We keep getting asked by small window and facade shops for a CNC machining centre for aluminium and PVC profiles: lock slots, handle holes, drainage, hinge pockets. Today they mark out by hand and re-clamp for every face. These are owner-run shops with one operator, so think mid-priced, simple to keep running, and about 200 machines a year. Most bars need only one cutter. They own ER25 collets already, and the everyday 8 mm cutter should run at 400 m/min or more.

What it has to do: 1200 mm of travel along the bar, end to end in 2 s. Sections are 40 to 200 mm wide and up to 140 mm high, bars weigh up to 30 kg and are often longer than the machine, so both ends must be free to hang out. We need the top and the whole height of both sides, plus work at 45 degrees, all in one clamping, with no more than 3 s from the top to a side. Holes within 0.3 mm. The operator must be able to set a bar by its end without measuring, also when that end is 700 mm outside the cutting zone.

It gets 380 V three-phase with neutral from a 32 A outlet, and air at 5.5 bar. Floor space is 3.4 x 1.55 m with everything that sticks out, height 2.2 m, and 850 kg is what their floors and forklifts take. If someone hits stop or the power drops, the bar stays gripped and nothing falls or swings. Chips go everywhere in these shops, so keep them out of the moving parts.

---

**1. The cut sets the loads**

I take a bought air-cooled ER25 spindle of 3.5 kW at 18,000 rpm. An 8 mm cutter then runs at π × 0.008 × 18,000 = 452 m/min. The torque is 3500 / 1885 = 1.86 N·m, which at 4 mm radius is 465 N. That force, in any direction, is the cutting load case. The other is a 30 kg bar. One cutter does most bars, so there is no tool magazine.

**2. The bar stays still and the head travels**

Moving the bar would sweep its overhang through another 1.2 m of floor. A portal would put posts where bars hang out and where the operator loads. So a fixed beam stands behind the bar, and the head makes X, Y and Z from it.

**3. The table rolls; the spindle stays upright**

A tilting spindle would have to pass right round the bar, with room for its own length on each side. Rolling the bar about its length brings each wanted face up to a vertical spindle, at -90, 0, 45 and 90 degrees.

- The seat is 45 mm above the axis, and the bearing uprights have round tops of 42 mm radius. Long bars therefore pass over both ends and roll round them.
- With the clamps in their forward seat, a 200 x 140 section sweeps √(100² + 185²) = 210 mm. The nearest fixed part at that height, the valve plate, is 235 mm from the axis. The clamps' cylinders sweep further, √(203² + 112²) = 232 mm, so the right one passes that plate by only 3 mm. Whether the welded frame keeps that gap has to be worked out, or the plate moved forward.
- Y has 250 mm, half to each side of the axis. On a side face the cutter reaches 125 - 45 = 80 mm from the seat. The full 140 mm would need 370 mm of Y and a longer overhang. Y must get that travel, and the slide's sag and carriage loads a new sum. The beam must then stand further back, or the spindle's plate strikes its front at the rear end of Y.

**4. Air turns the table, a pin sets the angle**

A servo and worm would give any angle, but only four are wanted. A four-position air cylinder of 100 bore lifts a module 2 rack past an 18-tooth pinion.

- Needed: 30 × 9.81 × 0.115 = 34 N·m with the bar on its side. The table beam below the axis roughly balances the clamps above it.
- Given: 3645 N × 0.018 m × 0.9 = 59 N·m.

A hardened taper pin then enters a bush at 125 mm radius. Its shank, ground to 17.99 mm, runs in two 18 mm bushes of tolerance F7, so play at the top of the tallest bar is up to 0.09 × 185 / 125 = 0.13 mm; a 17.97 mm shank would give 0.19 mm. The tightest bush leaves the pin 0.026 mm, so the bushes' holes are bored to the same radius within 0.02 mm.

**5. Three clamps with stepped rear jaws**

Each 80 bore cylinder pushes 2490 N. With friction of 0.15 on two faces, three clamps hold 2240 N along the bar against 465 N. Rear jaws are pinned in 14 mm steps, less than the 20 mm stroke, so every width from 34 to 236 mm is covered. A second groove in each base moves the clamp 52 mm forward and centres wide work. Each clamp slides along the table in a keyed slot.

**6. Two end stops**

Short bars meet a plate on the left upright, which lifts off its dowels when a long bar must pass. Long bars meet a stop on an arm, set by hand and locked by a lever. A small cylinder draws that stop back 10 mm before the table turns. A magnetic band on the arm and a battery display on the stop show its place to 0.1 mm; without them, each new setting would have to be measured. The display is set with the stop pushed home against the arm's flange.

For a bar that reaches past the arm's stop, the stop comes off. With the air shut off, its two hoses are pulled and capped, four screws free the arm's cap, and the stop slides off onto a spare piece of rail. That rail and the hose caps come with the machine.

**7. X: a steep ball screw**

One metre a second needs 1875 rpm with a 32 mm lead. A 20 mm lead would need 3000 rpm, above the roughly 2770 rpm at which a 1380 mm screw with a 28 mm core whirls. The 6 N·m servo gives 0.9 × 2π × 6 / 0.032 = 1060 N. On an estimated 200 kg, with screw and rotor counted in, that is about 5 m/s², so a full crossing takes 1.2 + 0.2 = 1.4 s.

Two size 25 rails stand 310 mm apart. At full Y reach the head, estimated at 65 kg, hangs 365 mm ahead of the front rail and lifts the rear one by 638 × 365 / 310 = 750 N. The carriages are rated 26.5 kN each.

**8. Y and Z share one set of parts**

Both use size 20 rails, a 20 x 5 screw and a 2.4 N·m servo, which gives 2710 N. Z needs about 265 N of weight plus 465 N of cut. Its motor has a spring brake, so no counterweight is needed.

The Y slide is the delicate piece, since the spindle hangs 437 mm ahead of its front carriages. An 18.6 mm plate alone would sag 638 × 372³ / (3EI) = 0.59 mm. Two ribs 66 mm high raise its stiffness about 24 times, and a lid closes them to a box against twist. With the cut added, the front carriages carry 4250 N. The head stands 48 mm left of the screw and the carriages 70 mm to each side, so the left one takes 4250 × 118 / 140 = 3.6 kN of its 17.8 kN.

**9. A welded plate beam on a tube frame**

The beam is a box 400 mm deep and 508 mm high, of 4.76 mm plate. Each wall weighs about 34 kg; in cast iron 10 mm thick it would be 65 kg, and it would need a pattern for 200 a year. Pads 12.5 mm thick under rails and screw supports leave stock to grind after welding. The frame is mostly 63.5 mm square tube, on six levelling feet.

**10. Chips, cables and hoses**

Pleated covers close the beam on both sides of the saddle, a hood covers Y, and slit curtains hang at the front and sides of the tool. Chips fall into a trough with side windows. Cables run through a drag chain behind the beam, then through three conduits bowed behind the head to give Y its travel. Clamp hoses are coiled. Valves exhaust outside the cabinet.

**11. Stop and power loss**

Clamp valves are bistable, so the jaws stay as they are without current. Lost supply air would still loosen them, so each clamp cylinder has a pilot check valve in its closing port, with a manual release, and the pressure switch makes the controller stop the machine. Pilot check valves hold the turning cylinder too, and the Z brake shuts. At a stop, axes and spindle are braked, then lose mains and torque after 3 s.

**Making, at 200 a year**

- Frame: tube sawn square and welded.
- Beam, slide and saddle: laser-cut plate, welded where needed, then ground and drilled, so their seats need stock.
- Covers and panels: laser-cut DC01 of 1.9 mm, bent to 2 mm inside radius, with clinch nuts where a screw needs thread.
- Table beam and stop arm: 6063 sections, sawn, milled and drilled.
- Clamp bases, rests, plates and jaws: milled 6061 plate.
- Axles and lock pin: turned, the pin's shank then ground; the pinion is hobbed on its axle.
- Bought: rails, screws, servos, spindle, cylinders, valves, the arm's scale, switchgear.

**Assembly and service**

1. Weld the frame. Weld and relieve the beam, grind its pads, then fix it to the frame.
2. Fit feet, cabinet plates, doors and air unit.
3. Set the table on fitting plates milled to bring its axis parallel to the beam's ground rail pads; ream for dowels once it is true to them.
4. Add lock, turning cylinder, valves, clamps, arm and stops.
5. Fit X, saddle, Y, Z and spindle, then covers and desk.

Once the mist hoses and the spindle cable's tie are undone, the head cover lifts off while conduits and glands stay. Two pumps oil the guides, screws and mist.

**Check against the brief**

None of the changes asked for here is in the model that follows, and it can't be released without them. The loose block, the longer cutter, the spare rail and the hose caps aren't in it or its parts list either.

- Travel 1200 mm: met, from 30 to 1230 mm off the stop plate. The first 30 mm is out of reach, and from the arm's stop at least 50 mm; for low cuts at the stop plate, where the spindle's plate dips beside it, the first 95 mm is. A loose block comes with the machine, 100 mm long, 25 mm wide to pass between the jaws, and as tall as the tallest bar. Hung on the stop plate while a bar is set and then taken off, it brings the bar's whole end into reach. Each clamp hides 100 mm or more of a side face until it is moved, so one clamping does only for cuts clear of the clamps. As drawn, a clamp can't be moved while the other two hold the bar: its screws lie under the bar, and all three open together. Whether that is needed must be asked of the buyer; each clamp would then need screws beside the bar and an output for its own valve.
- Crossing in 2 s: 1.4 s calculated, to be tested.
- Sections 40 to 200 wide, 140 high: met for clamping, with 34 to 236 mm. Rolling clears as drawn, but the clamps' 3 mm at the valve plate stays open.
- Whole side faces: missed; 80 mm of 140 mm is reached. The rear side of a 40 mm section, turned up, lies 1 mm below the cutter's lowest point, so a cutter 30 mm longer comes with the machine for narrow sections and reaches 29 mm below that side.
- Work at 45 degrees: partly met. Only one of the two upper edges comes up, and on a 40 x 140 section it lies 132 mm from the axis, 7 mm out of reach. The longer Y cures that; whether the other edge is worth a fifth angle is for the buyer to say.
- Bars that overhang both ends: met; at the left, a bar that reaches past the arm's stop needs that stop taken off. The arm's cap, its highest part, then lies 966 - 925.5 = 40.5 mm below the bar, and 42 mm to the side of the axis, where a bar turned on its side keeps 45 mm.
- 30 kg bar: met, 34 of 59 N·m.
- Top to side in 3 s: about 2 s with unlocking and locking, to be tested.
- ER25 and 400 m/min: met, 452 m/min.
- Holes within 0.3 mm: missed at full torque. With the table on its side, 465 N at mid-length bends it about 0.28 mm, before lock play. Lighter finishing cuts are to be tested, as is twist at the right end, since only the left end is locked. The table beam must be made stiffer, to keep bending, twist, lock play and the head's own error together within 0.3 mm; the beam's section has to be worked out.
- End set without measuring: met, at the stop plate and on the arm. The arm's stop reaches about 850 mm outside the cutting zone, and its display shows each setting to 0.1 mm.
- Floor and height: met without the guards and longer Y, about 3.04 x 1.37 m and 1.95 m. In depth 0.18 m is left, and the longer Y takes 0.12 m of it, before the beam moves back.
- Mass: met without the guards, longer Y and stiffer table, 712 kg; together these may add 138 kg.
- Supply: met, with a five-pole 32 A inlet ahead of a 20 A breaker. With one servo drive on each phase, the fullest carries 9 + 7.6 A and about 1 A for the 24 V supply, some 18 A of the breaker's 20 A. The clamp and table forces above are those at 5.5 bar.
- Stop and power loss: provided for, to be tested. If supply air is lost, the pressure switch stops the machine and the check valves on the clamp cylinders keep the grip; for how long is to be tested too.
- Chips: to be tested.
- Price: not costed; the parts list has to be priced for 200 a year before release.
- Simple to keep running: not shown; the upkeep and its intervals have to be worked out.
- There is no interlocked enclosure, and guarding can't be left to the site: the machine must get guards that stay locked until axes and spindle stand. Where bars hang out, tunnels must keep arms from the cutter, which may take 3 s to stop, and light barriers must keep people from the rolling bar. Their room and weight have to be worked out.

design.py (build123d, millimetres) builds the pieces and their assembly, and ends with product, the parts list, where each made piece names the folder of its shop programs. Its other words: bodies: what moves as one, the first standing still; joins: how the copies of a body hold; joints: a tree, each at 0 in the pose drawn; stops: copies that meet at the end of a range; couples: gears, screws, belts and cables; cables: drawn only; order: each copy with the way it comes from, and how far; show: about six seconds of the product at work; slings: cloth or cord fast to two bodies; bends: pressed aside as the other moves; carries: the load of its use; yearly: how many are made in a year; spec: the ratings, loads, sizes and flows of such a product; drives: what moves each axis; tools: tool points with their payload; unit: two parts of one bought reducer or screw. Part 1 of 6:

FILE: design.py
"""CNC profile machining centre: X, Y and Z carry a spindle over a table that rolls about its length."""

import functools
import itertools
import math
from types import SimpleNamespace

from build123d import *


def both(size, middle=0):
    return (middle - size, middle + size)


# Stock
SHEET, T3, T5, T6, T10, T13, T16, T19, T25 = 1.9, 3.04, 4.76, 6.35, 9.53, 12.7, 15.88, 19.05, 25.4
BEND_R, PLATE_BEND_R, LEAD_IN, CLINCH_D, EDGE = 2, 8, 0.5, 5.4, 0.3
GROUND = 18.6  # beds and slides: plate of 19.05, ground on both faces
CLEARANCE = {3: 3.4, 4: 4.5, 5: 5.5, 6: 6.6, 8: 9, 10: 11, 12: 13.5}
COUNTERBORE = {5: 10, 6: 11, 8: 15, 10: 18, 12: 20}
PITCH = {3: 0.5, 4: 0.7, 5: 0.8, 6: 1, 8: 1.25, 10: 1.5, 12: 1.75, 16: 2}

# Frame, from the floor under the middle of its front face
TUBE, TUBE_WALL, TUBE_R, POST_DEEP = 63.5, 3.2, 4.8, 82.55
FRAME_HALF, FRAME_DEEP, FRAME_LOW, FRAME_TOP, RIM_Z, MID_Y = 885, 1090, 85, 690, 826.5, 646
INNER, REAR_Y, POST_X = FRAME_HALF - TUBE, FRAME_DEEP - TUBE, FRAME_HALF - TUBE / 2
BAY_LOW, BAY_TOP, BAY_Z = FRAME_LOW + TUBE, FRAME_TOP - TUBE, (FRAME_LOW + FRAME_TOP) / 2
BAY_HIGH, CONSOLE_BACK_Y, PARTITION_Y, CABINET_Y = BAY_TOP - BAY_LOW, 6, MID_Y + 6, MID_Y + TUBE
ACCESS_Y, ACCESS_WIDE = (CABINET_Y + REAR_Y) / 2, REAR_Y - CABINET_Y
RECESS, PANEL_GAP, SEAL_SQUEEZE, STRIP_W, STRIP_HOLE = 3, 2, 0.3, 38.1, 200
HEADER_END, HEADER_R, MID_FOOT_X, PLUG_D = -300, 12, -80, 25
WINDOW, CONDUIT_HOLE = (320, 535, 215, 457), (288, 371, 560, 618)
FOOT_D, FOOT_TOP_D, FOOT_H, FOOT_RIM, FOOT_PAD, FOOT_M, FOOT_STEM = 120, 52, 54, 10, 60, 16, 60
CHUTE = [(TUBE, 800), (TUBE, 740), (318, 213), (537, 213), (MID_Y, 600), (MID_Y, 670)]
HOSE_WAY, MAINS_WAY, MAINS_SLOT, DECK_WAYS = (778, 520), (-778, 182), (36, 24, 15), ((300, 940), (430, 940))  # cable holes
MAINS_D, MAINS_LANE, MAINS_CLAMP_X = 14, (1004, 15), (-600, 600)
SMALL_WAY_D, HOOD_WAY_D, HOSE_WAY_D, DECK_WAY_D, CHAIN_WAY_D = 22, 48, 70, 84, 90
AIR_HOSE_D, FILTER_SIDE, FILTER_T, FILTER_HOLE, DOOR_FILTER_Z = 10, 124, 8, 112, 120

# Beam
BEAM_FRONT, BEAM_REAR, BEAM_HALF, BEAM_FOOT, BEAM_KNEE, BEAM_CHIN, BEAM_TOP = 600, 1000, 995, 850, 990, 1120, 1198
BEAM_Y = (BEAM_FRONT + BEAM_REAR) / 2
PAD, RAIL_PAD_W, RAIL_TUBE_WALL, RIB_X = 12.5, 31.75, 4.8, (-600, -200, 200, 600)
TROUGH_Z = BEAM_TOP - PAD - TUBE
END_SCREW_Y, END_SCREW_Z = 178, (1138, 1172)
BELLOWS_LOW, BELLOWS_TOP, BELLOWS_RIM, BELLOWS_FRAME = 1199, 1260, 18, 7
FOLDS = ((38, 22), (60, 16))  # count and depth: the left cover shuts shorter, the right one opens further and clears the servo
BELLOWS_SCREW_Y, BELLOWS_SCREW_Z = 191, 1228
TRAY_Z, CHAIN_Y, CHAIN_D, CHAIN_FIXED_X = 865, 1050, 44, 40

# Guides, ball screws with their BK and BF supports, and servos: catalogue sizes
RAIL_25 = SimpleNamespace(wide=23, high=22, waist=16.6, m=6, hole=7, head=11, sink=9, top=40, gap=5.5, block=48, long=84, steel=58, along=35,
                          across=35, deep=8)
RAIL_20 = SimpleNamespace(wide=20, high=17.5, waist=14.6, m=5, hole=6, head=9.5, sink=8.5, top=30, gap=4.6, block=44, long=77.5, steel=50.5, along=36,
                          across=32, deep=6)
RAIL_PITCH, X_RAIL_LONG, SHORT_RAIL_LONG, ARM_RAIL_LONG = 60, 1540, 484, 930
SCREW_32 = SimpleNamespace(d=32, lead=32, thread=1380, nut_d=58, nut_long=71, flange_d=92, flange_t=15, flat=68, circle=74,
                           angles=(30, 150, 210, 330), m=8, journal=25, journal_long=65, lock_long=18, lock_pitch=1.5, end_d=20, end_long=30, tail=20,
                           tail_ring=15, ring_d=52, height=48, wide=106, high=80, fixed=47, floating=30, bolt_x=42.5, bolt_m=10, rows=(12.5, 34.5),
                           buffer=47.5, buffer_d=58, coupling=(55, 68, 66), motor=155)
SCREW_20 = SimpleNamespace(d=20, lead=5, thread=329, nut_d=36, nut_long=51, flange_d=58, flange_t=10, flat=44, circle=47,
                           angles=(0, 45, 135, 180, 225, 315), m=6, journal=15, journal_long=40, lock_long=12, lock_pitch=1, end_d=12, end_long=20,
                           tail=13, tail_ring=9, ring_d=32, height=28, wide=70, high=48, fixed=28, floating=20, bolt_x=27, bolt_m=6, rows=(6.5, 21.5),
                           buffer=7, buffer_d=36, coupling=(40, 42, 43), motor=99.7)
SERVO_110 = SimpleNamespace(side=110, spigot=95, circle=130, m=8, flange=12, shaft=19, shaft_long=55, long=205)
SERVO_80 = SimpleNamespace(side=80, spigot=70, circle=90, m=5, flange=8, shaft=19, shaft_long=35, long=140)
BRAKE_LONG, SWITCH = 38, (18, 34, 27.5)
LIMIT, OVERRUN = 4, 7  # so far past each end of the rated travel its switch trips, and the nut meets its buffer

# X axis and saddle, from the floor under the Y screw
X_TRAVEL, X_MID, X_NOW, X_RAIL_Y, X_BLOCK_X, X_NUT = 1200, -68, 10, 155, 90, -85.5  # the travel begins 30 from the stop plate
X_SHOULDER = X_MID + X_TRAVEL / 2 + OVERRUN + X_NUT + SCREW_32.nut_long + SCREW_32.buffer
X_TAIL, BULKHEAD_EAR = X_SHOULDER - SCREW_32.thread, (57, 96, 30)
X_SCREW_Z, BULKHEAD_X = TROUGH_Z + PAD + SCREW_32.height, X_SHOULDER + SCREW_32.motor - T16
X_HOUSING, X_SWITCH_Y = (101.6, 50.8, 38.5), BEAM_Y - 62.3
SADDLE_X, SADDLE_LOW = (-180, 132), BEAM_TOP + RAIL_25.top
SADDLE_TOP, FLANGE_X = SADDLE_LOW + GROUND, (SADDLE_X[0] - T10 / 2, SADDLE_X[1] + T10 / 2)
HOOD_X, HOOD_FRONT, HOOD_REAR, HOOD_LOW, HOOD_TOP = (-238, 170), 545, 790, 1275, 1452
TAIL_HALF, TAIL_TOP, TAIL_END = 106, 1410, 1096  # the cover over the drawn-back slide
HOOD_WAY, HOOD_GLANDS, GLAND_D, GLAND_BORE, GLAND_HIGH = (138, 1335), ((-172, 735), (-172, 662), (125, 690)), 58, 44, 50
OIL_WAY_D, OIL_WAY_Y, RIB_WAY_D = 6.6, 785, 14

# Y and Z are built alike, each from the middle of its bed's first edge, y toward the motor
SHORT_TRAVEL, Y_OUT, Z_DROP = 250, 27, 147  # Y has half its travel to each side of the table's axis
RISER_X, RISER_H, BED_LONG, NOTCH_Y, NOTCH_HALF, SHOULDER = 70, 25, 494, 436, 57, 349
RISER_SCREW_Y, BLOCK_Y, SWITCH_X = (12, 180, 314, 482), (309, 449), 93
SWITCH_Y = (BLOCK_Y[0] - OVERRUN - SHORT_TRAVEL - RAIL_20.steel / 2 - LIMIT, BLOCK_Y[1] - OVERRUN + RAIL_20.steel / 2 + LIMIT)
SLIDE_HALF, SLIDE_END, SLIDE_NOTCH, BRACKET_SCREW_X = 95, 489, (44, 426), 47
SLIDE_LOW, NUT_Y = RISER_H + RAIL_20.top, SHOULDER - SCREW_20.buffer - SCREW_20.nut_long
HOUSING, NUT_PLAY, Y_RIB_X, BLOCK_SINK = (63.5, 38.1, 24), 0.4, (-70, 40), {5: 3.8, 6: 6.1}
Y_RIB_HIGH, Y_BOX_END, Z_RIB_HIGH, Z_RIB_SCREW_Y = 66, 280, 85, (75, 165, 255, 360, 405)

# Head, from the floor under its middle
HEAD_X, HEAD_HALF, HEAD_FRONT, HEAD_BACK, HEAD_LOW, HEAD_BROW, HEAD_TOP, HEAD_BEVEL, HEAD_CROWN = -48, 122, 385, 590, 1300, 1878, 1948, 17, 450
Z_BED_Y, Z_BED_LOW = HEAD_BACK - GROUND, 1306
HEAD_SCREW_Z, HEAD_GLANDS = (1470, 1600, 1730), ((82, 1904), (82, 1838), (-68, 1904))  # the glands: signals, power, mist
# Each conduit stands in a bow behind the head, which gives it the whole travel of Y
CONDUIT_BOWS = (((25, 740, 1715), (75, 790, 1795), (60, 750, 1890)), ((95, 745, 1610), (35, 805, 1695), (15, 760, 1805)),
                ((-120, 650, 1620), (-65, 710, 1720), (-75, 740, 1845)))
GLAND_PLATE_LOW, GLAND_PLATE_HOLES = 1740, (110, (1752, 1790))
VENT_ROWS, VENT_PITCH, VENT_LOW, VENT_X = 10, 30.5, 1355, 36
CURTAIN_T, CURTAIN_TOP, CURTAIN_SCREW_Z, CURTAIN_Y, CURTAIN_WIDE = 1.5, 1316, 1308, 484, 156
MIST_Y, MIST_Z = 501, 1440
SPINDLE_Y, SPINDLE_AXIS, SPINDLE_ROWS, SPINDLE_HOLE_X = 21, 53, (30, 65, 100, 135, 170), 59
TOOL_TIP = -150

# Table, from the middle of its axis
# The work rolls round the bearings and may overhang both: there nothing fixed stands further than NECK from the axis, down to NECK_LOW.
TABLE_Y, TABLE_Z, UPRIGHT_X, RIGHT_UPRIGHT_X, NECK, NECK_LOW = 340, 921, 746, 783, 42, 785
TABLE_HALF, TABLE_WIDE, TABLE_LOW, TABLE_TOP = UPRIGHT_X - 3 - T25, 120, -69, -5
TABLE_BOLTS, TABLE_DOWELS = [(y, z) for y in both(31) for z in (-57, -18)], [(y, -37.5) for y in both(31)]
GUIDE_W, GUIDE_T, GUIDE_GAP, GUIDE_SCREW_Y, GUIDE_SCREW_X = 44.45, 6.1, 28, 46, range(-675, 676, 150)
T_NUT_TONGUE, T_NUT_FOOT, TONGUE_GROOVE = GUIDE_GAP - 0.1, 10.5, 3
CLAMP_X, CLAMP_W, CLAMP_FRONT, CLAMP_REAR = (-625, 175, 665), 101.6, -151, 165
CLAMP_SEATS = (0, 52)  # the second groove sets a clamp forward, which brings work over 132 wide nearer to the axis
CLAMP_LOW = TABLE_TOP + GUIDE_T
CLAMP_TOP = CLAMP_LOW + T16
CLAMP_CYL = SimpleNamespace(side=95, long=56, bolts=72, m=8, rod=20, out=33, stroke=20, rod_m=12, recess=50)
CLAMP_OPEN = 16  # the piston has 4 of its stroke left when the jaw meets the work
LOCK_CYL = SimpleNamespace(side=54, long=70, bolts=38, m=5, rod=12, out=7, stroke=25, rod_m=8, recess=18)
CLAMP_AXIS, JAW_T, JAW_STEP, JAW_STEPS = CLAMP_TOP + CLAMP_CYL.side / 2, 22, 14, range(-3, 11)  # for work 34 to 236 wide
JAW_FOOT, JAW_FOOT_T, JAW_BLOCK_W, JAW_BLOCK_TOP, JAW_PIN_D, JAW_PIN_LONG, JAW_PIN_OUT = 72, 18, 50, 110, 8, 26, 11
REST_X, REST_SCREW_Y = (CLAMP_W - T25) / 2, (-55, 140)
PROFILE_W, PROFILE_H, PROFILE_LOW, REAR_JAW_TOP, FRONT_JAW_TOP = 80, 64, 45, 144, 123
PROFILE_END, JAW_LOW = 990, PROFILE_LOW + 0.3
SLOT_X, NOTCH_X = (-380, -180), 402
JAW_BLOCK_Y = PROFILE_W / 2 + T19
INDEX_R, LOCK_D, LOCK_TAPER, LOCK_TIP, LOCK_BLOCK, TABLE_ANGLES = 125, 18, 15, 6, 28, (-90, 0, 45, 90)
AXLE_D, BEARING_6206, LOCK_BUSH = 30, (30, 62, 16), (LOCK_D, 26, 16)  # the bush is DIN 179
PAD_TOP, PAD_Y, GUSSET_Y, FITTING_T = FRAME_TOP + T19, both(160, TABLE_Y), both(145, TABLE_Y), 15
UPRIGHT_FOOT, TOE, TOE_HIGH, TOE_SCREW_Y, TOE_DOWEL_Y = PAD_TOP + FITTING_T, 136, 25, 122, 82
STOP_PLATE, STOP_PLATE_LOW, STOP_DOWEL_Y, STOP_SCREW_Z = (265, 455, 1105), 765, both(58, TABLE_Y), 895
DOWEL_D, DOWEL_LONG, LEG_X, LEG_SCREWS = 10, 55, -880, [(-845, 392), (-845, 432)]
DOWEL_SLOT = (11, 10.08, 21)  # long, wide, deep: on the stop plate's rear dowel, it takes up the error in the dowels' distance
PRESS = 0.02  # a pin's hole is reamed so much under its size, or over it where the pin comes out

# Turning drive: a cylinder under the right pad lifts a rack past the teeth of the table's axle
MODULE, TEETH, BACKLASH, HUB_KEYWAY = 2, 18, 0.1, {8: 3.3}
PINION_R, TOOTH_PITCH = MODULE * TEETH / 2, math.pi * MODULE
RACK_WIDE, RACK_T, RACK_ENDS, RACK_GAPS, RACK_THREAD = T25, T19, (-112, 6 * TOOTH_PITCH), range(-7, 7), 24
RACK_X, RACK_Y = UPRIGHT_X + RACK_WIDE / 2, TABLE_Y + PINION_R - MODULE + RACK_T / 2
RACK_GUIDE_Z, RACK_GUIDE_FRONT, RACK_PLAY = (TABLE_Z - 82, TABLE_Z - 22), TABLE_Y - 23, 0.1
TURN_CYL = SimpleNamespace(bore=100, side=113.5, long=330, rod=25, rod_m=12, pitch=1.25, stud=20, flange=(110, 175, 16), holes=(75, 150),
                           ports=(45, 135, 225, 315))  # ISO 21287, with flange MF1
COUPLER_D, COUPLER_LONG, ROD_NUT = 30, 45, 6
SENSOR = (23, 6, 5)

# The covers at the right, over the valves
COVER_X, COVER_LOW, COVER_STEP, COVER_TOP, STANDOFF = (667, 824, 887, 1230), 854, 885, 1003, 80
VALVE_PLATE_Y = POST_DEEP + T13
COVER_FRONT, COVER_REAR = VALVE_PLATE_Y - STANDOFF - SHEET, VALVE_PLATE_Y + T10
COVER_SCREWS, COVER_TOP_SCREWS = [(678, 923), (678, 866), (775, 866), (1217, 920)], (722, 780, 833, 970, 1180)
LUG_X, LUG_Z = (INNER + TUBE_R, FRAME_HALF - TUBE_R), (745, 820)
MANIFOLD, DUMP_VALVE = (765, 945, 150, 70, 62), (985, 945, 70, 50, 50)  # x, z, width, height, depth

# Stop arm
ARM_DEEP, ARM_LOW, ARM_HIGH, ARM_END, ARM_SLOTS, ARM_SLOT_PITCH = 76, 844, 63.5, -1743, 12, 77.8
ARM_Y, ARM_FRONT, ARM_TOP, ARM_ROOT = TABLE_Y, TABLE_Y - ARM_DEEP / 2, ARM_LOW + ARM_HIGH, -UPRIGHT_X - T19 - T10
ARM_PORTS = [(ARM_Y + y, ARM_LOW + z) for y in (-24, 24) for z in (11, 47)]
ARM_BOLTS = [(y, ARM_LOW - 9) for y in both(28, ARM_Y)]
STOP_X, STOP_LOW, STOP_LEFT, STOP_RIGHT, DOG = -858, ARM_TOP + RAIL_20.top, -102, 61, (-85, ARM_FRONT - 13.5)
DOG_R, DOG_PIN, DOG_PIN_D, ARM_CAP_RIM, ARM_WALL = 17, (0, -8.5), 5, 4, 4
DOG_SCREW = (0, 6)  # nearer to the lip than to the heel, so that the lip takes most of the screw's pull
LEVER_AT = (DOG[0] + DOG_SCREW[0], DOG[1] + DOG_SCREW[1])

# Front: panel and console
FRONT_Y, GROOVE, CREASE_Z, CORNER_X = -80, (408, 458, 12), 290, (836, 920)
CONSOLE_LEFT, CONSOLE_RIGHT, CONSOLE_Y, DESK_TOP, DESK_LOW, DESK_ANGLE, DESK_LONG = -840, -268, -100, 875, 626, 43, 232
CONSOLE_X = (CONSOLE_LEFT + CONSOLE_RIGHT) / 2
BUTTON_X, BUTTON_Y, PANEL_SCREWS = 240, (-56, -178), [(x, y) for x in (-272, 272) for y in (-14, -216)]
SCREEN_Y, SCREEN, SCREEN_BODY, LID, LID_T, LID_DRAFT = -113, (392, 172), (360, 150), (416, 204, 22), 1.6, 3
LID_PLAY = 0.15  # room for the scatter of the drawn wall
HINGE_X, HINGE_AXIS, LID_OPEN, CLIP_X = 162, (-2, SHEET + LID[2] + LID_PLAY + 5), 133, (-190, 0, 190)
ISOLATOR, USB_AT, GUN_AT, HOOK_SCREW_Y, AIR_UNIT_Y = (CONSOLE_X, 546), (-150, 706), (-45, 765), 12, 760
BEZEL_D, BEZEL_HIGH, CAP_D, CAP_HIGH, BUTTON_STROKE, ISOLATOR_SHAFT = 38, 24, 29.9, 6, 4, 8

# Cabinet, from the middle of the mounting plate's face, y upward: x, y, width, height, depth
MOUNT_X, MOUNT_HIGH, MOUNT_T, MOUNT_STRIP_X = (60, 740), 445, T5, (-720, -80, 80, 720)
INVERTER, FILTER, SUPPLY, CONTROLLER = (-630, 20, 125, 230, 165), (-460, -120, 90, 130, 60), (-270, -125, 97, 130, 32), (210, 95, 200, 130, 45)
SERVO_DRIVES = [(x, 85, 62, 170, 170) for x in (-450, -330, -210)]
DIN_AT, DIN_LONG = (300, -115), 400
BOARD_AT, BOARD, BOARD_HOLES, BOARD_PLUG_X, BOARD_PLUG_Y = (410, 95), (120, 80, 1.6), (55, 35), (-35, -12, 12, 35), 30

RIGHT, LEFT, BACK, FRONT, UP, DOWN = (1, 0, 0), (-1, 0, 0), (0, 1, 0), (0, -1, 0), (0, 0, 1), (0, 0, -1)
CUT, ON = Mode.SUBTRACT, (Align.CENTER, Align.CENTER, Align.MIN)


# ---- Features that the pieces share


def grid(xs, ys, zs):
    return list(itertools.product(*[v if hasattr(v, "__iter__") else (v,) for v in (xs, ys, zs)]))


def polar(r, angle):
    return (r * math.cos(math.radians(angle)), r * math.sin(math.radians(angle)))


def slab(xs, ys, zs, mode=Mode.ADD):
    """A box between two values on each axis."""
    with Locations(tuple(sum(v) / 2 for v in (xs, ys, zs))):
        Box(*(abs(b - a) for a, b in (xs, ys, zs)), mode=mode)


def pins(d, points, way, length, mode=Mode.ADD):
    with Locations(*[Plane(p, z_dir=way) for p in points]):
        Cylinder(d / 2, length, align=ON, mode=mode)


def bores(d, points, way, depth):
    pins(d, points, way, depth, CUT)


def blind(d, points, way, depth):
    """Holes that end in the drill's point."""
    bores(d, points, way, depth)
    with Locations(*[Plane(Vector(p) + Vector(way) * depth, z_dir=way) for p in points]):
        Cone(d / 2, 0, 0.3 * d, align=ON, mode=CUT)


def tapped(m, points, way, depth):
    bores(m, points, way, depth)


def clear(m, points, way, depth, sink=0):
    """Clearance holes for screws of size m, counterbored by sink."""
    bores(CLEARANCE[m], points, way, depth)
    if sink:
        bores(COUNTERBORE[m], points, way, sink)


def countersunk(m, points, way, depth):
    clear(m, points, way, depth)
    with Locations(*[Plane(p, z_dir=way) for p in points]):
        Cone(1.12 * m + 0.1, m / 2, 0.62 * m + 0.1, align=ON, mode=CUT)


def seat(d, point, way, depth):
    """A bore that fits, with its lead-in."""
    bores(d, [point], way, depth)
    with Locations(Plane(point, z_dir=way)):
        Cone(d / 2 + LEAD_IN, d / 2, LEAD_IN, align=ON, mode=CUT)


def outline(*corners):
    """A sketch through corners (u, v) or (u, v, radius)."""
    with BuildSketch() as sketch:
        points = [c[:2] for c in corners]
        turn = sum(a[0] * b[1] - a[1] * b[0] for a, b in zip(points, points[1:] + points[:1]))
        Polygon(*(points if turn > 0 else points[::-1]), align=None)
        for u, v, radius in (c for c in corners if len(c) > 2 and c[2]):
            fillet(sketch.vertices().sort_by_distance((u, v, 0))[0], radius)
    return sketch.sketch


def oblong(us, vs, radius=0):
    return outline(*[(us[i], vs[k], radius) for i, k in ((0, 0), (1, 0), (1, 1), (0, 1))])


def mirrored(*corners, about=0):
    """The corners of a symmetric outline, from those of one side."""
    return [*[(about + u, *rest) for u, *rest in corners], *[(about - u, *rest) for u, *rest in corners[::-1]]]


def slots(points, length, width, angle):
    with BuildSketch() as sketch:
        with Locations(*points):
            SlotOverall(length, width, rotation=angle)
    return sketch.sketch


def prism(sketch, axis, ends, mode=Mode.ADD):
    """Extrudes a sketch between two values of an axis; the sketch's u and v are the other two axes."""
    low, high = sorted(ends)
    plane = {"x": Plane.YZ.offset(low), "y": Plane.XZ.offset(-high), "z": Plane.XY.offset(low)}[axis]
    extrude(sketch.moved(plane.location), amount=high - low, dir=plane.z_dir, mode=mode)


def turned(*corners, axis="z", mode=Mode.ADD):
    """Revolves corners (radius, place along the axis)."""
    plane = {"x": Plane((0, 0, 0), BACK, DOWN), "y": Plane.XY, "z": Plane.XZ}[axis]
    revolve(outline(*corners).moved(plane.location), {"x": Axis.X, "y": Axis.Y, "z": Axis.Z}[axis], mode=mode)


def beside(line, t, radius):
    """The corners of a bent sheet's two faces: the line itself, and the face t to its left."""
    ways = [(Vector(b) - Vector(a)).normalized() for a, b in zip(line, line[1:])]
    near, far = [], []
    for point, a, b in zip(line, ways[:1] + ways, ways + ways[-1:]):
        shift, turn = Vector(-a.Y - b.Y, a.X + b.X) * (t / (1 + a.dot(b))), a.cross(b).Z
        near.append((*point, (radius + t * (turn > 0)) * (abs(turn) > 1e-6)))
        far.append((point[0] + shift.X, point[1] + shift.Y, (radius + t * (turn < 0)) * (abs(turn) > 1e-6)))
    return near, far


def folded(line, t=SHEET, radius=BEND_R):
    """The section of a sheet that is bent along a line of corners."""
    near, far = beside(line, t, radius)
    return outline(*near, *far[::-1])


def flange_up(start, end, y, depth, reach=(0, 0)):
    """A square flange toward +y on the edge start to end (x, z) of a face at y; the face lies to the edge's left."""
    a, b = Vector(start[0], y, start[1]), Vector(end[0], y, end[1])
    way, bend = (b - a).normalized(), BEND_R + SHEET
    plane = Plane(a, x_dir=BACK, z_dir=way).location
    extrude(folded([(depth, -bend), (0, -bend), (0, 1)][::-1]).moved(plane), amount=(b - a).length, dir=way)
    extrude(oblong((bend + 0.5, depth), (-bend, -BEND_R)).moved(Pos(way * -reach[0]) * plane), amount=(b - a).length + sum(reach), dir=way)


def break_edges(sheet, size, t=SHEET):
    """The cut edges of a sheet that is too large to tumble are brushed; its round holes stay sharp, for clinch nuts and screw heads."""
    if size:
        normals = {}
        for face in sheet.faces():
            for edge in face.edges():
                normals.setdefault(edge, []).append(face.normal_at(edge @ 0.5))
        chamfer([edge for edge, sides in normals.items() if sides[0].dot(sides[-1]) < 0.9 and edge.length > t + 2 and not edge.is_closed], size)


def box_tube(axis, length, wide=TUBE, high=TUBE, wall=TUBE_WALL):
    with BuildPart() as tube:
        prism(oblong(both(wide / 2), both(high / 2), TUBE_R), axis, both(length / 2))
        prism(oblong(both(wide / 2 - wall), both(high / 2 - wall), max(TUBE_R - wall, 0)), axis, both(length / 2), CUT)
    return tube.part


def rail_holes(length, middle=0):
    count = int((length - 16) // RAIL_PITCH) + 1
    return [middle + (k - (count - 1) / 2) * RAIL_PITCH for k in range(count)]


def block_holes(rail, xs, ys, z):
    """The screws of carriages that stand at xs, ys and run along y."""
    return [p for x, y, _ in grid(xs, ys, 0) for p in grid(both(rail.across / 2, x), both(rail.along / 2, y), z)]


def nut_holes(s, y, z=0):
    return [(u, y, z + v) for u, v in (polar(s.circle / 2, a) for a in s.angles)]


def servo_holes(servo, y, z=0):
    return grid(both(servo.circle / 8**0.5), y, both(servo.circle / 8**0.5, z))


def switch_holes(x, ys, z):
    return [(x, y + v, z) for y in ys for v in both(8)]


def unit_holes(x, y, wide, high, _, z=0):
    return grid(both(wide / 2 - 10, x), both(high / 2 + 7, y), z)


def placed(at, points):
    return [tuple((at * Pos(p)).position) for p in points]


# ---- Datums

HERE = Location()
SADDLE = Pos(X_NOW, 0, 0)
Y_BED = SADDLE * Pos(0, BEAM_FRONT, SADDLE_TOP)
Y_SLIDE, HEAD = Pos(0, -Y_OUT, 0) * Y_BED, SADDLE * Pos(HEAD_X, 0, 0)
Z_BED = HEAD * Pos(0, Z_BED_Y, Z_BED_LOW) * Rot(90, 0, 0)
Z_SLIDE = Pos(0, 0, -Z_DROP) * Z_BED
X_SCREW = Pos(X_SHOULDER, BEAM_Y, X_SCREW_Z) * Rot(0, 0, -90)
X_NUT_AT = Pos(X_NOW + X_NUT, BEAM_Y, X_SCREW_Z) * Rot(0, 0, -90)
X_MOTOR = X_SCREW * Pos(0, SCREW_32.motor, 0) * Rot(0, -90, 0)
SCREW_AT, NUT_AT = Pos(0, SHOULDER, SCREW_20.height), Pos(0, NUT_Y, SCREW_20.height)
MOTOR_AT = SCREW_AT * Pos(0, SCREW_20.motor, 0)
SPINDLE = Z_SLIDE * Pos(0, SPINDLE_Y, SLIDE_LOW + GROUND + SPINDLE_AXIS) * Rot(-90, 0, 0)
TABLE = Pos(0, TABLE_Y, TABLE_Z)
CLAMPS = [TABLE * Pos(x, 0, 0) for x in CLAMP_X]
CLAMP_CYLS = [at * Pos(0, CLAMP_FRONT, CLAMP_AXIS) * Rot(0, turn, 0) for at, turn in zip(CLAMPS, (180, 0, 0))]
LOCK = Plane((-UPRIGHT_X - T19 - LOCK_BLOCK - LOCK_CYL.long, TABLE_Y, TABLE_Z - INDEX_R), UP, BACK).location
RACK_AT, TURN_AT = Plane((RACK_X, RACK_Y, TABLE_Z), UP, BACK).location, Pos(RACK_X, RACK_Y, FRAME_TOP)
VALVE_BOX = Plane((0, VALVE_PLATE_Y, 0), RIGHT, FRONT).location
STOP = Pos(STOP_X, 0, 0)
DESK = Pos(CONSOLE_X, 0, DESK_TOP) * Rot(DESK_ANGLE, 0, 0)
HINGES = [Pos((DESK * Pos(x, *HINGE_AXIS)).position) for x in both(HINGE_X)]
CABINET = Plane((0, CABINET_Y + MOUNT_T, BAY_Z), LEFT, BACK).location
PANEL_X = FRAME_HALF - RECESS
FEET = grid((-POST_X, MID_FOOT_X, POST_X), (TUBE / 2, FRAME_DEEP - TUBE / 2), 0)


# ---- Frame


def make_long_tube():
    return box_tube("x", 2 * INNER)


def make_sill_tube():
    with BuildPart() as sill:
        add(make_long_tube())
        bores(FOOT_M + 2, [(MID_FOOT_X, 0, -TUBE / 2)], UP, TUBE_WALL)  # room for the foot's stem
    return sill.part


def make_side_tube():
    return box_tube("y", REAR_Y - POST_DEEP)


def make_front_post():
    return box_tube("z", RIM_Z - FRAME_LOW, TUBE, POST_DEEP)


def make_middle_post():
    return box_tube("z", BAY_HIGH)


def make_rear_post():
    return box_tube("z", FRAME_TOP - T3 - FRAME_LOW)


def make_post_cap():
    with BuildPart() as cap:
        prism(oblong(both(TUBE / 2), both(TUBE / 2), TUBE_R), "z", (-T3, 0))
        bores(PLUG_D, [(0, 0, 0)], DOWN, T3)
    return cap.part


HEADER_X = (HEADER_END - FRAME_HALF) / 2
HINGE_HOLES = [(at.position.X + u, 14, RIM_Z + TUBE) for at in HINGES for u in both(13)]


def make_header():
    with BuildPart() as header:
        add(box_tube("x", FRAME_HALF + HEADER_END - 2 * T19, POST_DEEP, wall=RAIL_TUBE_WALL))
        tapped(4, [(x - HEADER_X, y - POST_DEEP / 2, TUBE / 2) for x, y, _ in HINGE_HOLES], DOWN, RAIL_TUBE_WALL)
    return header.part


def make_header_cap():
    with BuildPart() as cap:
        prism(oblong(both(POST_DEEP / 2), both(TUBE / 2), TUBE_R), "x", (-T19, 0))
        prism(outline((-T19, -TUBE), (0, -TUBE), (0, TUBE / 2, HEADER_R), (-T19, TUBE / 2)), "y", both(POST_DEEP), Mode.INTERSECT)
    return cap.part


def make_header_filler():
    with BuildPart() as filler:  # it shuts the console's back beside the header
        slab((HEADER_END, CONSOLE_RIGHT), (0, SHEET), (RIM_Z - 0.9, DESK_TOP - 3))
    return filler.part


def make_foot_pad():
    with BuildPart() as pad:
        prism(oblong(both(FOOT_PAD / 2), both(FOOT_PAD / 2), 12), "z", (-T16, 0))
        tapped(FOOT_M, [(0, 0, 0)], DOWN, T16)
    return pad.part


def make_panel_strip():
    with BuildPart() as strip:
        slab(both(STRIP_W / 2), both(T6 / 2), both(BAY_HIGH / 2))
        tapped(5, grid(0, -T6 / 2, both(STRIP_HOLE)), BACK, T6)
    return strip.part


def make_side_panel(edge=EDGE):
    with BuildPart() as panel:
        slab(both(SHEET / 2), (POST_DEEP, MID_Y), (BAY_LOW, BAY_TOP))
        prism(oblong(WINDOW[:2], WINDOW[2:], 22), "x", both(SHEET), CUT)
        prism(oblong(CONDUIT_HOLE[:2], CONDUIT_HOLE[2:], 3), "x", both(SHEET), CUT)
        break_edges(panel, edge)
    return panel.part


def lift_off_panel(wide):
    """A panel that lies in a bay of the frame, on two strips; x across, z upward."""
    with BuildPart() as panel:
        prism(oblong(both(wide / 2 - PANEL_GAP), both(BAY_HIGH / 2 - PANEL_GAP), 5), "y", (0, SHEET))
        clear(5, grid(both((wide - STRIP_W) / 2), 0, both(STRIP_HOLE)), BACK, SHEET)
    return panel.part


def make_seal(wide):
    with BuildPart() as seal:  # on the edge of a lift-off panel, it is squeezed in the gap
        slab(both(wide / 2 + SEAL_SQUEEZE), (0, SHEET), both(BAY_HIGH / 2 + SEAL_SQUEEZE))
        prism(oblong(both(wide / 2 - PANEL_GAP), both(BAY_HIGH / 2 - PANEL_GAP), 5), "y", (0, SHEET), CUT)
    return seal.part


AIR_UNIT_HOLES, AIR_WAYS, DRAIN_Z = grid(31, 0, (-30, 24)), [(20, 0, -170), (136, 0, -2)], -83
AIR_UNIT = Pos(-PANEL_X, AIR_UNIT_Y, 590) * Rot(0, 0, 90)
ACCESS, FAN_PANEL = Pos(SHEET - PANEL_X, ACCESS_Y, BAY_Z) * Rot(0, 0, 90), Pos(PANEL_X - SHEET, ACCESS_Y, BAY_Z) * Rot(0, 0, -90)
FAN_Z, INLET_Z, INLET_D, AIR_INLET_X, AIR_INLET_M = 60, -150, 48, -85, 20
FAN_HOLES, INLET_HOLES = grid(both(52.5), SHEET, both(52.5, FAN_Z)), grid(both(30), SHEET, both(30, INLET_Z))


def make_access_panel():
    with BuildPart() as panel:
        add(lift_off_panel(ACCESS_WIDE))
        bores(CLINCH_D, placed(ACCESS.inverse() * AIR_UNIT, AIR_UNIT_HOLES), FRONT, SHEET)
        bores(SMALL_WAY_D, placed(ACCESS.inverse() * AIR_UNIT, AIR_WAYS), FRONT, SHEET)
    return panel.part


def make_fan_panel():
    with BuildPart() as panel:
        add(lift_off_panel(ACCESS_WIDE))
        prism(slots([(0, FAN_Z + 11 * k) for k in range(-4, 5)], 88, 6, 0), "y", (0, SHEET), CUT)
        clear(4, FAN_HOLES, FRONT, SHEET)
        bores(INLET_D + 2, [(0, SHEET, INLET_Z)], FRONT, SHEET)
        bores(CLINCH_D, INLET_HOLES, FRONT, SHEET)
        bores(AIR_INLET_M + 0.5, [(AIR_INLET_X, SHEET, INLET_Z)], FRONT, SHEET)
    return panel.part


def make_rear_door():
    with BuildPart() as door:
        add(lift_off_panel(INNER))
        prism(oblong(both(FILTER_HOLE / 2), both(FILTER_HOLE / 2, DOOR_FILTER_Z)), "y", (0, SHEET), CUT)
    return door.part


FLOOR_TOP, MAINS_CLAMP_HOLES = FRAME_LOW + TUBE / 2 + SHEET, grid(0, both(13), 0)
MAINS_CLAMPS = [Pos(x, MAINS_LANE[0], FLOOR_TOP) for x in MAINS_CLAMP_X]


def make_cabinet_floor():
    with BuildPart() as floor:
        slab(both(INNER), (CABINET_Y, REAR_Y), (FLOOR_TOP - SHEET, FLOOR_TOP))
        bores(CLINCH_D, [p for at in MAINS_CLAMPS for p in placed(at, MAINS_CLAMP_HOLES)], DOWN, SHEET)
    return floor.part


def make_deck():
    with BuildPart() as deck:
        slab(both(INNER), (CABINET_Y, REAR_Y), (-T3, 0))
        bores(DECK_WAY_D, [(*p, 0) for p in DECK_WAYS], DOWN, T3)
    return deck.part


def mains_slot(more=0, at=MAINS_WAY):
    half_wide, half_high, radius = (size + more for size in MAINS_SLOT)
    return oblong(both(half_wide, at[0]), both(half_high, at[1]), radius)


def make_partition():
    with BuildPart() as partition:
        slab(both(INNER), (0, SHEET), (BAY_LOW, BAY_TOP))
        bores(HOSE_WAY_D, [(HOSE_WAY[0], 0, HOSE_WAY[1])], BACK, SHEET)
        prism(mains_slot(), "y", (0, SHEET), CUT)
    return partition.part


CHUTE_BACK = Vector(0, *CHUTE[4]) - Vector(0, *CHUTE[3])
CHUTE_WAY_Y, CHUTE_SQUARE = CHUTE[3][0] + CHUTE_BACK.Y * (HOSE_WAY[1] - CHUTE[3][1]) / CHUTE_BACK.Z, CHUTE_BACK.cross(Vector(LEFT)).normalized()


def chute_half(side):
    """Half of the chip trough under the table; its lower part runs on to the side window."""
    (y0, z0), (y1, z1), (y2, z2), (y3, z3) = CHUTE[1:5]
    low = [(y1 + (y0 - y1) * 0.5, z1 + (z0 - z1) * 0.5), (y1, z1), (y2, z2), (y2 + (y3 - y2) * 0.6, z2 + (z3 - z2) * 0.6)]
    with BuildPart() as chute:
        prism(folded(CHUTE), "x", (0, side * (INNER - 1)))
        prism(folded(low), "x", (0, side * (PANEL_X - SHEET)))
    return chute.part


def make_left_chute():
    return chute_half(-1)


def make_right_chute():
    with BuildPart() as chute:
        add(chute_half(1))
        bores(HOSE_WAY_D, [(HOSE_WAY[0], CHUTE_WAY_Y, HOSE_WAY[1])], CHUTE_SQUARE, SHEET)
    return chute.part


UPRIGHT_MIDDLES = (-UPRIGHT_X - T19 / 2, RIGHT_UPRIGHT_X + T19 / 2)
TOE_SCREWS, TOE_DOWELS = both(TOE_SCREW_Y, TABLE_Y), both(TOE_DOWEL_Y, TABLE_Y)
TURN_CYL_HOLES = grid(both(TURN_CYL.holes[0] / 2), both(TURN_CYL.holes[1] / 2), 0)


def upright_pad(xs, middle):
    """The holes for the dowels are reamed through the upright, once the table's axis is set true to X."""
    with BuildPart() as pad:
        prism(oblong(xs, PAD_Y, 6), "z", (FRAME_TOP, PAD_TOP))
        tapped(10, grid(middle, TOE_SCREWS, PAD_TOP), DOWN, T19)
        bores(DOWEL_D + PRESS, grid(middle, TOE_DOWELS, PAD_TOP), DOWN, T19)
    return pad.part


def make_table_pad():
    with BuildPart() as pad:
        add(upright_pad((LEG_X, 18 - UPRIGHT_X), UPRIGHT_MIDDLES[0]))
        tapped(8, [(*p, PAD_TOP) for p in LEG_SCREWS], DOWN, T19)
    return pad.part


def make_drive_pad():
    with BuildPart() as pad:
        add(upright_pad((RACK_X - TURN_CYL.flange[0] / 2, BEAM_FOOT), UPRIGHT_MIDDLES[1]))
        bores(COUPLER_D + 4, [TURN_AT.position], UP, T19)
        tapped(12, placed(TURN_AT, TURN_CYL_HOLES), UP, T19)
    return pad.part


def make_fitting_plate():
    with BuildPart() as plate:  # milled to suit each frame, it brings its bearing to the height and level of the X rails
        prism(oblong(both(T19), both(TOE, TABLE_Y), 3), "z", (PAD_TOP, UPRIGHT_FOOT))
        clear(10, grid(0, TOE_SCREWS + TOE_DOWELS, PAD_TOP), UP, FITTING_T)
    return plate.part


LUG_HOLES = grid(both(14, POST_X), VALVE_PLATE_Y, (LUG_Z[0] + 14, LUG_Z[1] - 14))


def make_post_lug():
    with BuildPart() as lug:
        slab(LUG_X, (POST_DEEP, VALVE_PLATE_Y), LUG_Z)
        tapped(8, LUG_HOLES, FRONT, T13)
    return lug.part


def make_pad_gusset():
    with BuildPart() as gusset:
        prism(outline((0, 0), (-88, 0), (-88, -8), (-8, -56), (0, -56)), "y", both(T10 / 2))
    return gusset.part


# ---- Front panel and console

FRONT_TOP = [(POST_DEEP, RIM_Z + SHEET), (0, RIM_Z + SHEET), (FRONT_Y, 803)]
FRONT_LOW = [(FRONT_Y, CREASE_Z), (-2, FRAME_LOW + 5)]
DESK_NOSE = (-polar(DESK_LONG, DESK_ANGLE)[0], DESK_TOP - polar(DESK_LONG, DESK_ANGLE)[1])
CONSOLE = [(-polar(2, DESK_ANGLE)[0], DESK_TOP - polar(2, DESK_ANGLE)[1]), DESK_NOSE, (DESK_NOSE[0], DESK_LOW), (CONSOLE_Y, DESK_LOW),
           (CONSOLE_Y, 259), (-2, FRAME_LOW + 3)]


def make_front_panel(edge=EDGE):
    low, high, deep = GROOVE
    groove = [(FRONT_Y, high), (FRONT_Y + deep, high - deep), (FRONT_Y + deep, low + deep), (FRONT_Y, low)]
    with BuildPart() as panel:
        prism(folded([(TUBE, RIM_Z + SHEET), *FRONT_TOP[1:], *groove, *FRONT_LOW]), "x", (CONSOLE_RIGHT, CORNER_X[0] - 2))
        break_edges(panel, edge)
    return panel.part


def make_corner_cover(edge=EDGE):
    with BuildPart() as cover:
        prism(folded(FRONT_TOP + FRONT_LOW), "x", CORNER_X)
        break_edges(cover, edge)
    return cover.part


def make_corner_cheek(edge=EDGE):
    with BuildPart() as cheek:
        inside = beside(FRONT_TOP + FRONT_LOW, SHEET, BEND_R)[1]
        prism(outline(*inside, (POST_DEEP, inside[-1][1])), "x", (-SHEET, 0))
        bores(CLINCH_D, grid(0, both(HOOK_SCREW_Y, GUN_AT[0]), GUN_AT[1]), LEFT, SHEET)
        break_edges(cheek, edge)
    return cheek.part


def make_console_skin(edge=EDGE):
    with BuildPart() as skin:
        prism(folded(CONSOLE), "x", (CONSOLE_LEFT, CONSOLE_RIGHT))
        extrude(oblong(both(BUTTON_X + 22), (-24, -206), 8).moved(DESK), amount=-SHEET, mode=CUT)
        bores(CLINCH_D, placed(DESK, [(*p, 0) for p in PANEL_SCREWS]), -DESK.z_axis.direction, SHEET)
        bores(22.3, [(ISOLATOR[0], CONSOLE_Y, ISOLATOR[1])], BACK, SHEET)
        break_edges(skin, edge)
    return skin.part


def make_console_cheek():
    with BuildPart() as cheek:
        inside = beside(CONSOLE, SHEET, BEND_R)[1]
        prism(outline(*inside, (0, inside[-1][1]), (0, inside[0][1] - 1)), "x", (0, SHEET))
    return cheek.part


def make_socket_cheek():
    with BuildPart() as cheek:
        add(make_console_cheek())
        bores(22.3, [(0, *USB_AT)], RIGHT, SHEET)
    return cheek.part


def make_console_back():
    with BuildPart() as back:
        slab((-INNER, CONSOLE_RIGHT), (0, SHEET), (BAY_LOW, RIM_Z - TUBE))
        prism(mains_slot(), "y", (0, SHEET), CUT)
    return back.part


SCREEN_HOLES = grid(both(SCREEN[0] / 2 - 8), both(55, SCREEN_Y), 0)
BUTTONS = grid(both(BUTTON_X), BUTTON_Y, SHEET)


def make_control_panel(edge=EDGE):
    with BuildPart() as panel:
        prism(oblong(both(281), (-5, 6 - DESK_LONG), 3), "z", (0, SHEET))
        prism(oblong(both(SCREEN_BODY[0] / 2 + 1), both(SCREEN_BODY[1] / 2 + 1, SCREEN_Y), 2), "z", (0, SHEET), CUT)
        bores(22.3, BUTTONS, DOWN, SHEET)
        clear(4, [(*p, 0) for p in PANEL_SCREWS] + SCREEN_HOLES, UP, SHEET)
        break_edges(panel, edge)
    return panel.part


LID_HOLES = [(x + u, HINGE_AXIS[0] - 22 - SCREEN_Y, LID[2]) for x in both(HINGE_X) for u in both(13)]


def lid_body(inset, below=0):
    """The lid's outside, or what lies inset within it, carried on below its rim."""
    rim = inset - below * math.tan(math.radians(LID_DRAFT))
    with BuildPart() as body:
        with BuildSketch(Plane.XY.offset(-below)):
            RectangleRounded(LID[0] - 2 * rim, LID[1] - 2 * rim, 10 - rim)
        extrude(amount=LID[2] - inset + below, taper=LID_DRAFT)
        fillet(body.edges().group_by(Axis.Z)[-1], 5 - inset)
    return body.part


def make_screen_lid():
    with BuildPart() as lid:
        add(lid_body(0))
        add(lid_body(LID_T), mode=CUT)
        slab(both(LID[0]), both(LID[1]), (-1, 0.3), CUT)  # it lands on its grips
        clear(4, LID_HOLES, DOWN, LID_T)
    return lid.part


def make_lid_grip():
    high = LID[2] + LID_PLAY
    lean = high * math.tan(math.radians(LID_DRAFT))
    with BuildPart() as grip:
        prism(outline((0, 0), (lean, high, 5), (12, high), (12, high + 3), (-5, high + 3, 3), (-5, 0)), "x", both(8))
    return grip.part


# ---- Beam

BEAM_SIDE = [(BEAM_FOOT, FRAME_TOP), (BEAM_FOOT, BEAM_KNEE), (BEAM_HALF, BEAM_CHIN)]
BEAM_INSIDE = BEAM_Y - BEAM_FRONT - T5
RAIL_TUBE_Y = both(BEAM_INSIDE - TUBE / 2, BEAM_Y)
CHAIN_Z = TRAY_Z + 35
CHAIN_WAY = (DECK_WAYS[0][0], CHAIN_Z)
PUMPS = [Pos(x, BEAM_REAR, 1010) for x in (480, 660)]
PUMP_HOLES = grid(both(40), 0, 75)
X_TARGET = X_NUT + SCREW_32.flange_t + X_HOUSING[1] / 2  # the switches sense the ends of the nut's housing
X_SWITCHES = [Pos(x, X_SWITCH_Y, TROUGH_Z + PAD) * Rot(0, 0, -90) for x in both((X_TRAVEL + X_HOUSING[1]) / 2 + LIMIT, X_MID + X_TARGET)]
TROUGH_WAY_X = [at.position.X + x for at, x in zip(X_SWITCHES, (70, -70))]

X_FIXED_HOLES = grid(both(SCREW_32.bolt_x), SCREW_32.rows, -SCREW_32.height)
X_FLOATING_HOLES = grid(both(SCREW_32.bolt_x), -SCREW_32.thread - SCREW_32.floating / 2, -SCREW_32.height)
BULKHEAD_HOLES = grid(both(BULKHEAD_EAR[1] - 13), SCREW_32.motor - T16 / 2, -SCREW_32.height)


def make_beam_wall(edge=EDGE):
    with BuildPart() as wall:
        prism(outline(*mirrored(*BEAM_SIDE, (BEAM_HALF, BEAM_TOP))), "y", (0, T5))
        break_edges(wall, edge, T5)
    return wall.part


def make_beam_back(edge=EDGE):
    with BuildPart() as wall:
        add(make_beam_wall(edge))
        bores(CHAIN_WAY_D, [(CHAIN_WAY[0], 0, CHAIN_WAY[1])], BACK, T5)
        tapped(4, [(x, 0, z) for at in PUMPS for x, _, z in placed(at, PUMP_HOLES)], BACK, T5)
    return wall.part


def make_beam_end():
    with BuildPart() as end:
        prism(folded(BEAM_SIDE, T5, PLATE_BEND_R), "y", both(BEAM_INSIDE))
    return end.part


def make_beam_rib():
    with BuildPart() as rib:
        slab(both(T5 / 2), both(BEAM_INSIDE), (FRAME_TOP, TROUGH_Z - T5))
        prism(oblong(both(BEAM_INSIDE - 60), (FRAME_TOP + 60, TROUGH_Z - 65), 50), "x", both(T5), CUT)
    return rib.part


def make_trough():
    with BuildPart() as trough:
        slab((X_TAIL - 45, BULKHEAD_X + T16 + 10), both(BEAM_INSIDE), (-T5, 0))
        bores(SMALL_WAY_D, grid(TROUGH_WAY_X, X_SWITCH_Y - BEAM_Y, 0), DOWN, T5)
    return trough.part


def make_rail_tube():
    return box_tube("x", 2 * (BEAM_HALF - T6), wall=RAIL_TUBE_WALL)


def make_rail_tube_cap():
    with BuildPart() as cap:
        slab(both(T6 / 2), both(TUBE / 2), (TROUGH_Z + 2, BEAM_TOP))
        tapped(5, grid(-T6 / 2, END_SCREW_Y - BEAM_INSIDE + TUBE / 2, END_SCREW_Z), RIGHT, T6)
    return cap.part


def make_rail_pad():
    with BuildPart() as pad:
        slab(both(X_RAIL_LONG / 2 + 10), both(RAIL_PAD_W / 2), (-PAD, 0))
        tapped(RAIL_25.m, grid(rail_holes(X_RAIL_LONG), 0, 0), DOWN, PAD)
    return pad.part


def screw_pad(plan, holes, switch):
    """A ground seat in the trough for a support of the X screw and a switch."""
    with BuildPart() as pad:
        prism(plan, "z", (TROUGH_Z, TROUGH_Z + PAD))
        tapped(SCREW_32.bolt_m, placed(X_SCREW, holes), DOWN, PAD)
        tapped(3, placed(switch, switch_holes(0, [0], 0)), DOWN, PAD)
    return pad.part


def make_fixed_pad():
    inner, outer, _ = BULKHEAD_EAR
    fork = mirrored((outer + 3, X_SHOULDER - 95), (outer + 3, BULKHEAD_X + T16 + 5), (inner + 2, BULKHEAD_X + T16 + 5),
                    (inner + 2, X_SHOULDER + 60, 8), about=BEAM_Y)
    with BuildPart() as pad:  # its prongs carry the motor's bulkhead, level with the support
        add(screw_pad(outline(*[(x, y, *radius) for y, x, *radius in fork]), X_FIXED_HOLES, X_SWITCHES[1]))
        tapped(8, placed(X_SCREW, BULKHEAD_HOLES), DOWN, PAD)
    return pad.part


def make_floating_pad():
    return screw_pad(oblong((X_TAIL - 38, X_TAIL + 95), (X_SWITCH_Y - 20, BEAM_Y + 65), 5), X_FLOATING_HOLES, X_SWITCHES[0])


def make_motor_bulkhead():
    (inner, outer, high), foot, face = BULKHEAD_EAR, -SCREW_32.height, SCREW_32.motor
    with BuildPart() as bulkhead:  # it is lined up with the screw before its ears are tightened
        prism(outline(*mirrored((inner, foot - 11), (inner, foot + 2), (inner + 4, foot + 2), (inner + 4, foot), (outer, foot), (outer, foot + high),
                                (inner + 15, foot + high), (inner, inner))), "y", (face - T16, face))
        seat(SERVO_110.spigot + 0.03, (0, face, 0), FRONT, T16)
        tapped(SERVO_110.m, servo_holes(SERVO_110, face), FRONT, T16)
        clear(8, BULKHEAD_HOLES, UP, high)
    return bulkhead.part


END_PLATE_HOLES = grid(0, both(END_SCREW_Y), END_SCREW_Z) + grid(0, both(BELLOWS_SCREW_Y), BELLOWS_SCREW_Z)


def make_end_plate():
    with BuildPart() as plate:
        prism(oblong(both(BEAM_Y - BEAM_FRONT + 3), (BEAM_CHIN, BELLOWS_TOP + 4), 6), "x", (0, T3))
        clear(5, END_PLATE_HOLES, RIGHT, T3)
    return plate.part


def make_chain_tray(edge=EDGE):
    with BuildPart() as tray:
        prism(folded([(BEAM_REAR, TRAY_Z + 30), (BEAM_REAR, TRAY_Z - SHEET), (BEAM_REAR + 88, TRAY_Z - SHEET), (BEAM_REAR + 88, TRAY_Z + 30)]), "x",
              (-780, CHAIN_FIXED_X + 60))
        bores(CLINCH_D, placed(CHAIN_ENDS[0], CHAIN_HOLES), DOWN, SHEET)
        break_edges(tray, edge)
    return tray.part


CHAIN_HOLES = grid(32, both(15), -35)
CHAIN_ENDS = [Pos(CHAIN_FIXED_X, CHAIN_Y, CHAIN_Z), SADDLE * Pos(82, CHAIN_Y, SADDLE_LOW - 35) * Rot(180, 0, 0)]


# ---- Saddle, and the pieces that Y and Z share

X_BLOCK_HOLES = block_holes(RAIL_25, both(X_BLOCK_X), both(X_RAIL_Y, BEAM_Y), SADDLE_TOP)
X_HOUSING_HOLES = grid(both(40), both(14, SCREW_32.flange_t + X_HOUSING[1] / 2), SADDLE_LOW - X_SCREW_Z)
HOUSING_HOLES = grid(both(25.5), both(10, SCREW_20.flange_t + HOUSING[1] / 2), SLIDE_LOW - SCREW_20.height)
FIXED_HOLES = grid(both(SCREW_20.bolt_x), [SHOULDER + y for y in SCREW_20.rows], 0)
FLOATING_HOLES = grid(both(SCREW_20.bolt_x), SCREW_20.floating / 2, 0)
BRACKET_HOLES = grid(both(BRACKET_SCREW_X), NOTCH_Y, -GROUND / 2)
TAIL_HOLES = grid(both(TAIL_HALF + 15), (815, 900, 1008), SADDLE_TOP)
APRON_HOLES = grid(FLANGE_X, BEAM_FRONT, (1213, 1250))
OILER = SADDLE * Pos(118, 720, SADDLE_TOP)
SADDLE_EARTH, UPRIGHT_EARTH = (120, 76, 0), (108, 400, 0)


def bed(half):
    """The plate that carries a short axis: its seats, and the notch that takes the motor."""
    with BuildPart() as plate:
        prism(outline(*mirrored((half, 0), (half, BED_LONG), (NOTCH_HALF, BED_LONG), (NOTCH_HALF, NOTCH_Y, 2.5))), "z", (-GROUND, 0))
        tapped(6, grid(both(RISER_X), RISER_SCREW_Y, 0) + FIXED_HOLES + FLOATING_HOLES, DOWN, GROUND)
        tapped(3, switch_holes(SWITCH_X, SWITCH_Y, 0), DOWN, 10)
        tapped(6, BRACKET_HOLES, FRONT, 18)
    return plate.part


def make_saddle():
    own = Y_BED.inverse()
    with BuildPart() as saddle:
        add(bed(SADDLE_X[1]))
        slab((SADDLE_X[0], -SADDLE_X[1]), (0, BEAM_REAR - BEAM_FRONT), (-GROUND, 0))
        clear(RAIL_25.m, placed(own * SADDLE, X_BLOCK_HOLES), DOWN, GROUND, BLOCK_SINK[RAIL_25.m])
        clear(8, placed(own * X_NUT_AT * Pos(0, 0, GROUND), X_HOUSING_HOLES), DOWN, GROUND, 9)
        tapped(5, placed(own * SADDLE, TAIL_HOLES) + [SADDLE_EARTH], DOWN, GROUND)
        tapped(4, placed(own * CHAIN_ENDS[1], CHAIN_HOLES), UP, GROUND)
        tapped(4, placed(own * OILER, grid(0, both(24), 0)), DOWN, GROUND)
        bores(OIL_WAY_D, placed(own * OILER, [(0, OIL_WAY_Y - OILER.position.Y, 0)]), DOWN, GROUND)
    return saddle.part


def make_saddle_flange():
    half = BEAM_Y - BEAM_FRONT
    with BuildPart() as flange:
        prism(outline(*mirrored((half - 19, SADDLE_LOW - 3, 4), (half - 19, BELLOWS_LOW + 1), (half, BELLOWS_LOW + 1), (half, BELLOWS_TOP + 2),
                                about=BEAM_Y)), "x", both(T10 / 2))
        clear(5, grid(-T10 / 2, both(BELLOWS_SCREW_Y, BEAM_Y), BELLOWS_SCREW_Z), RIGHT, T10)
        tapped(4, [(0, y, z) for _, y, z in APRON_HOLES[:2]], BACK, 12)
    return flange.part


def make_apron():
    with BuildPart() as apron:
        prism(oblong((FLANGE_X[0] - 8, FLANGE_X[1] + 8), (BELLOWS_LOW, SADDLE_TOP), 2), "y", (BEAM_FRONT - T3, BEAM_FRONT))
        clear(4, APRON_HOLES, FRONT, T3)
    return apron.part


def nut_housing(s, size, top_holes, m):
    wide, long, below = size
    with BuildPart() as housing:
        slab(both(wide / 2), (s.flange_t, s.flange_t + long), (-below, top_holes[0][2]))
        seat(s.nut_d + NUT_PLAY, (0, s.flange_t, 0), BACK, long)  # the nut finds its place on the screw before its flange is tightened
        tapped(s.m, nut_holes(s, s.flange_t), BACK, 2.5 * s.m)
        tapped(m, top_holes, DOWN, 2.7 * m)
    return housing.part


def make_x_nut_housing():
    return nut_housing(SCREW_32, X_HOUSING, X_HOUSING_HOLES, 8)


def make_nut_housing():
    return nut_housing(SCREW_20, HOUSING, HOUSING_HOLES, 6)


def make_riser():
    with BuildPart() as riser:
        slab(both(T25 / 2), (0, BED_LONG), (0, RISER_H))
        clear(6, grid(0, RISER_SCREW_Y, RISER_H), DOWN, RISER_H, 7)
        tapped(RAIL_20.m, grid(0, rail_holes(SHORT_RAIL_LONG, BED_LONG / 2), RISER_H), DOWN, 16)
    return riser.part


def make_motor_bracket():
    wide, narrow = NOTCH_HALF - 3, SERVO_80.side / 2 + 1
    with BuildPart() as bracket:
        prism(outline(*mirrored((wide, -GROUND), (wide, 8), (narrow, 21), (narrow, SCREW_20.height + narrow, 5))), "y", (NOTCH_Y, NOTCH_Y + T13))
        seat(SERVO_80.spigot + 0.03, (0, NOTCH_Y + T13, SCREW_20.height), FRONT, T13)
        tapped(SERVO_80.m, servo_holes(SERVO_80, NOTCH_Y, SCREW_20.height), BACK, T13)
        clear(6, BRACKET_HOLES, BACK, T13)
    return bracket.part


SLIDE_HOLES = block_holes(RAIL_20, both(RISER_X), BLOCK_Y, SLIDE_LOW + GROUND)
SLIDE_NUT_HOLES = placed(NUT_AT * Pos(0, 0, GROUND), HOUSING_HOLES)
SPINDLE_HOLES = grid(both(SPINDLE_HOLE_X), [SPINDLE_Y + y for y in SPINDLE_ROWS], SLIDE_LOW + GROUND)
NOZZLE = Pos(-82, SPINDLE_Y + 25, SLIDE_LOW + GROUND)
SLIDE_OIL_WAY, Y_SLIDE_START = (0, NUT_Y + SCREW_20.flange_t / 2, SLIDE_LOW + GROUND), HEAD_BACK - BEAM_FRONT + Y_OUT
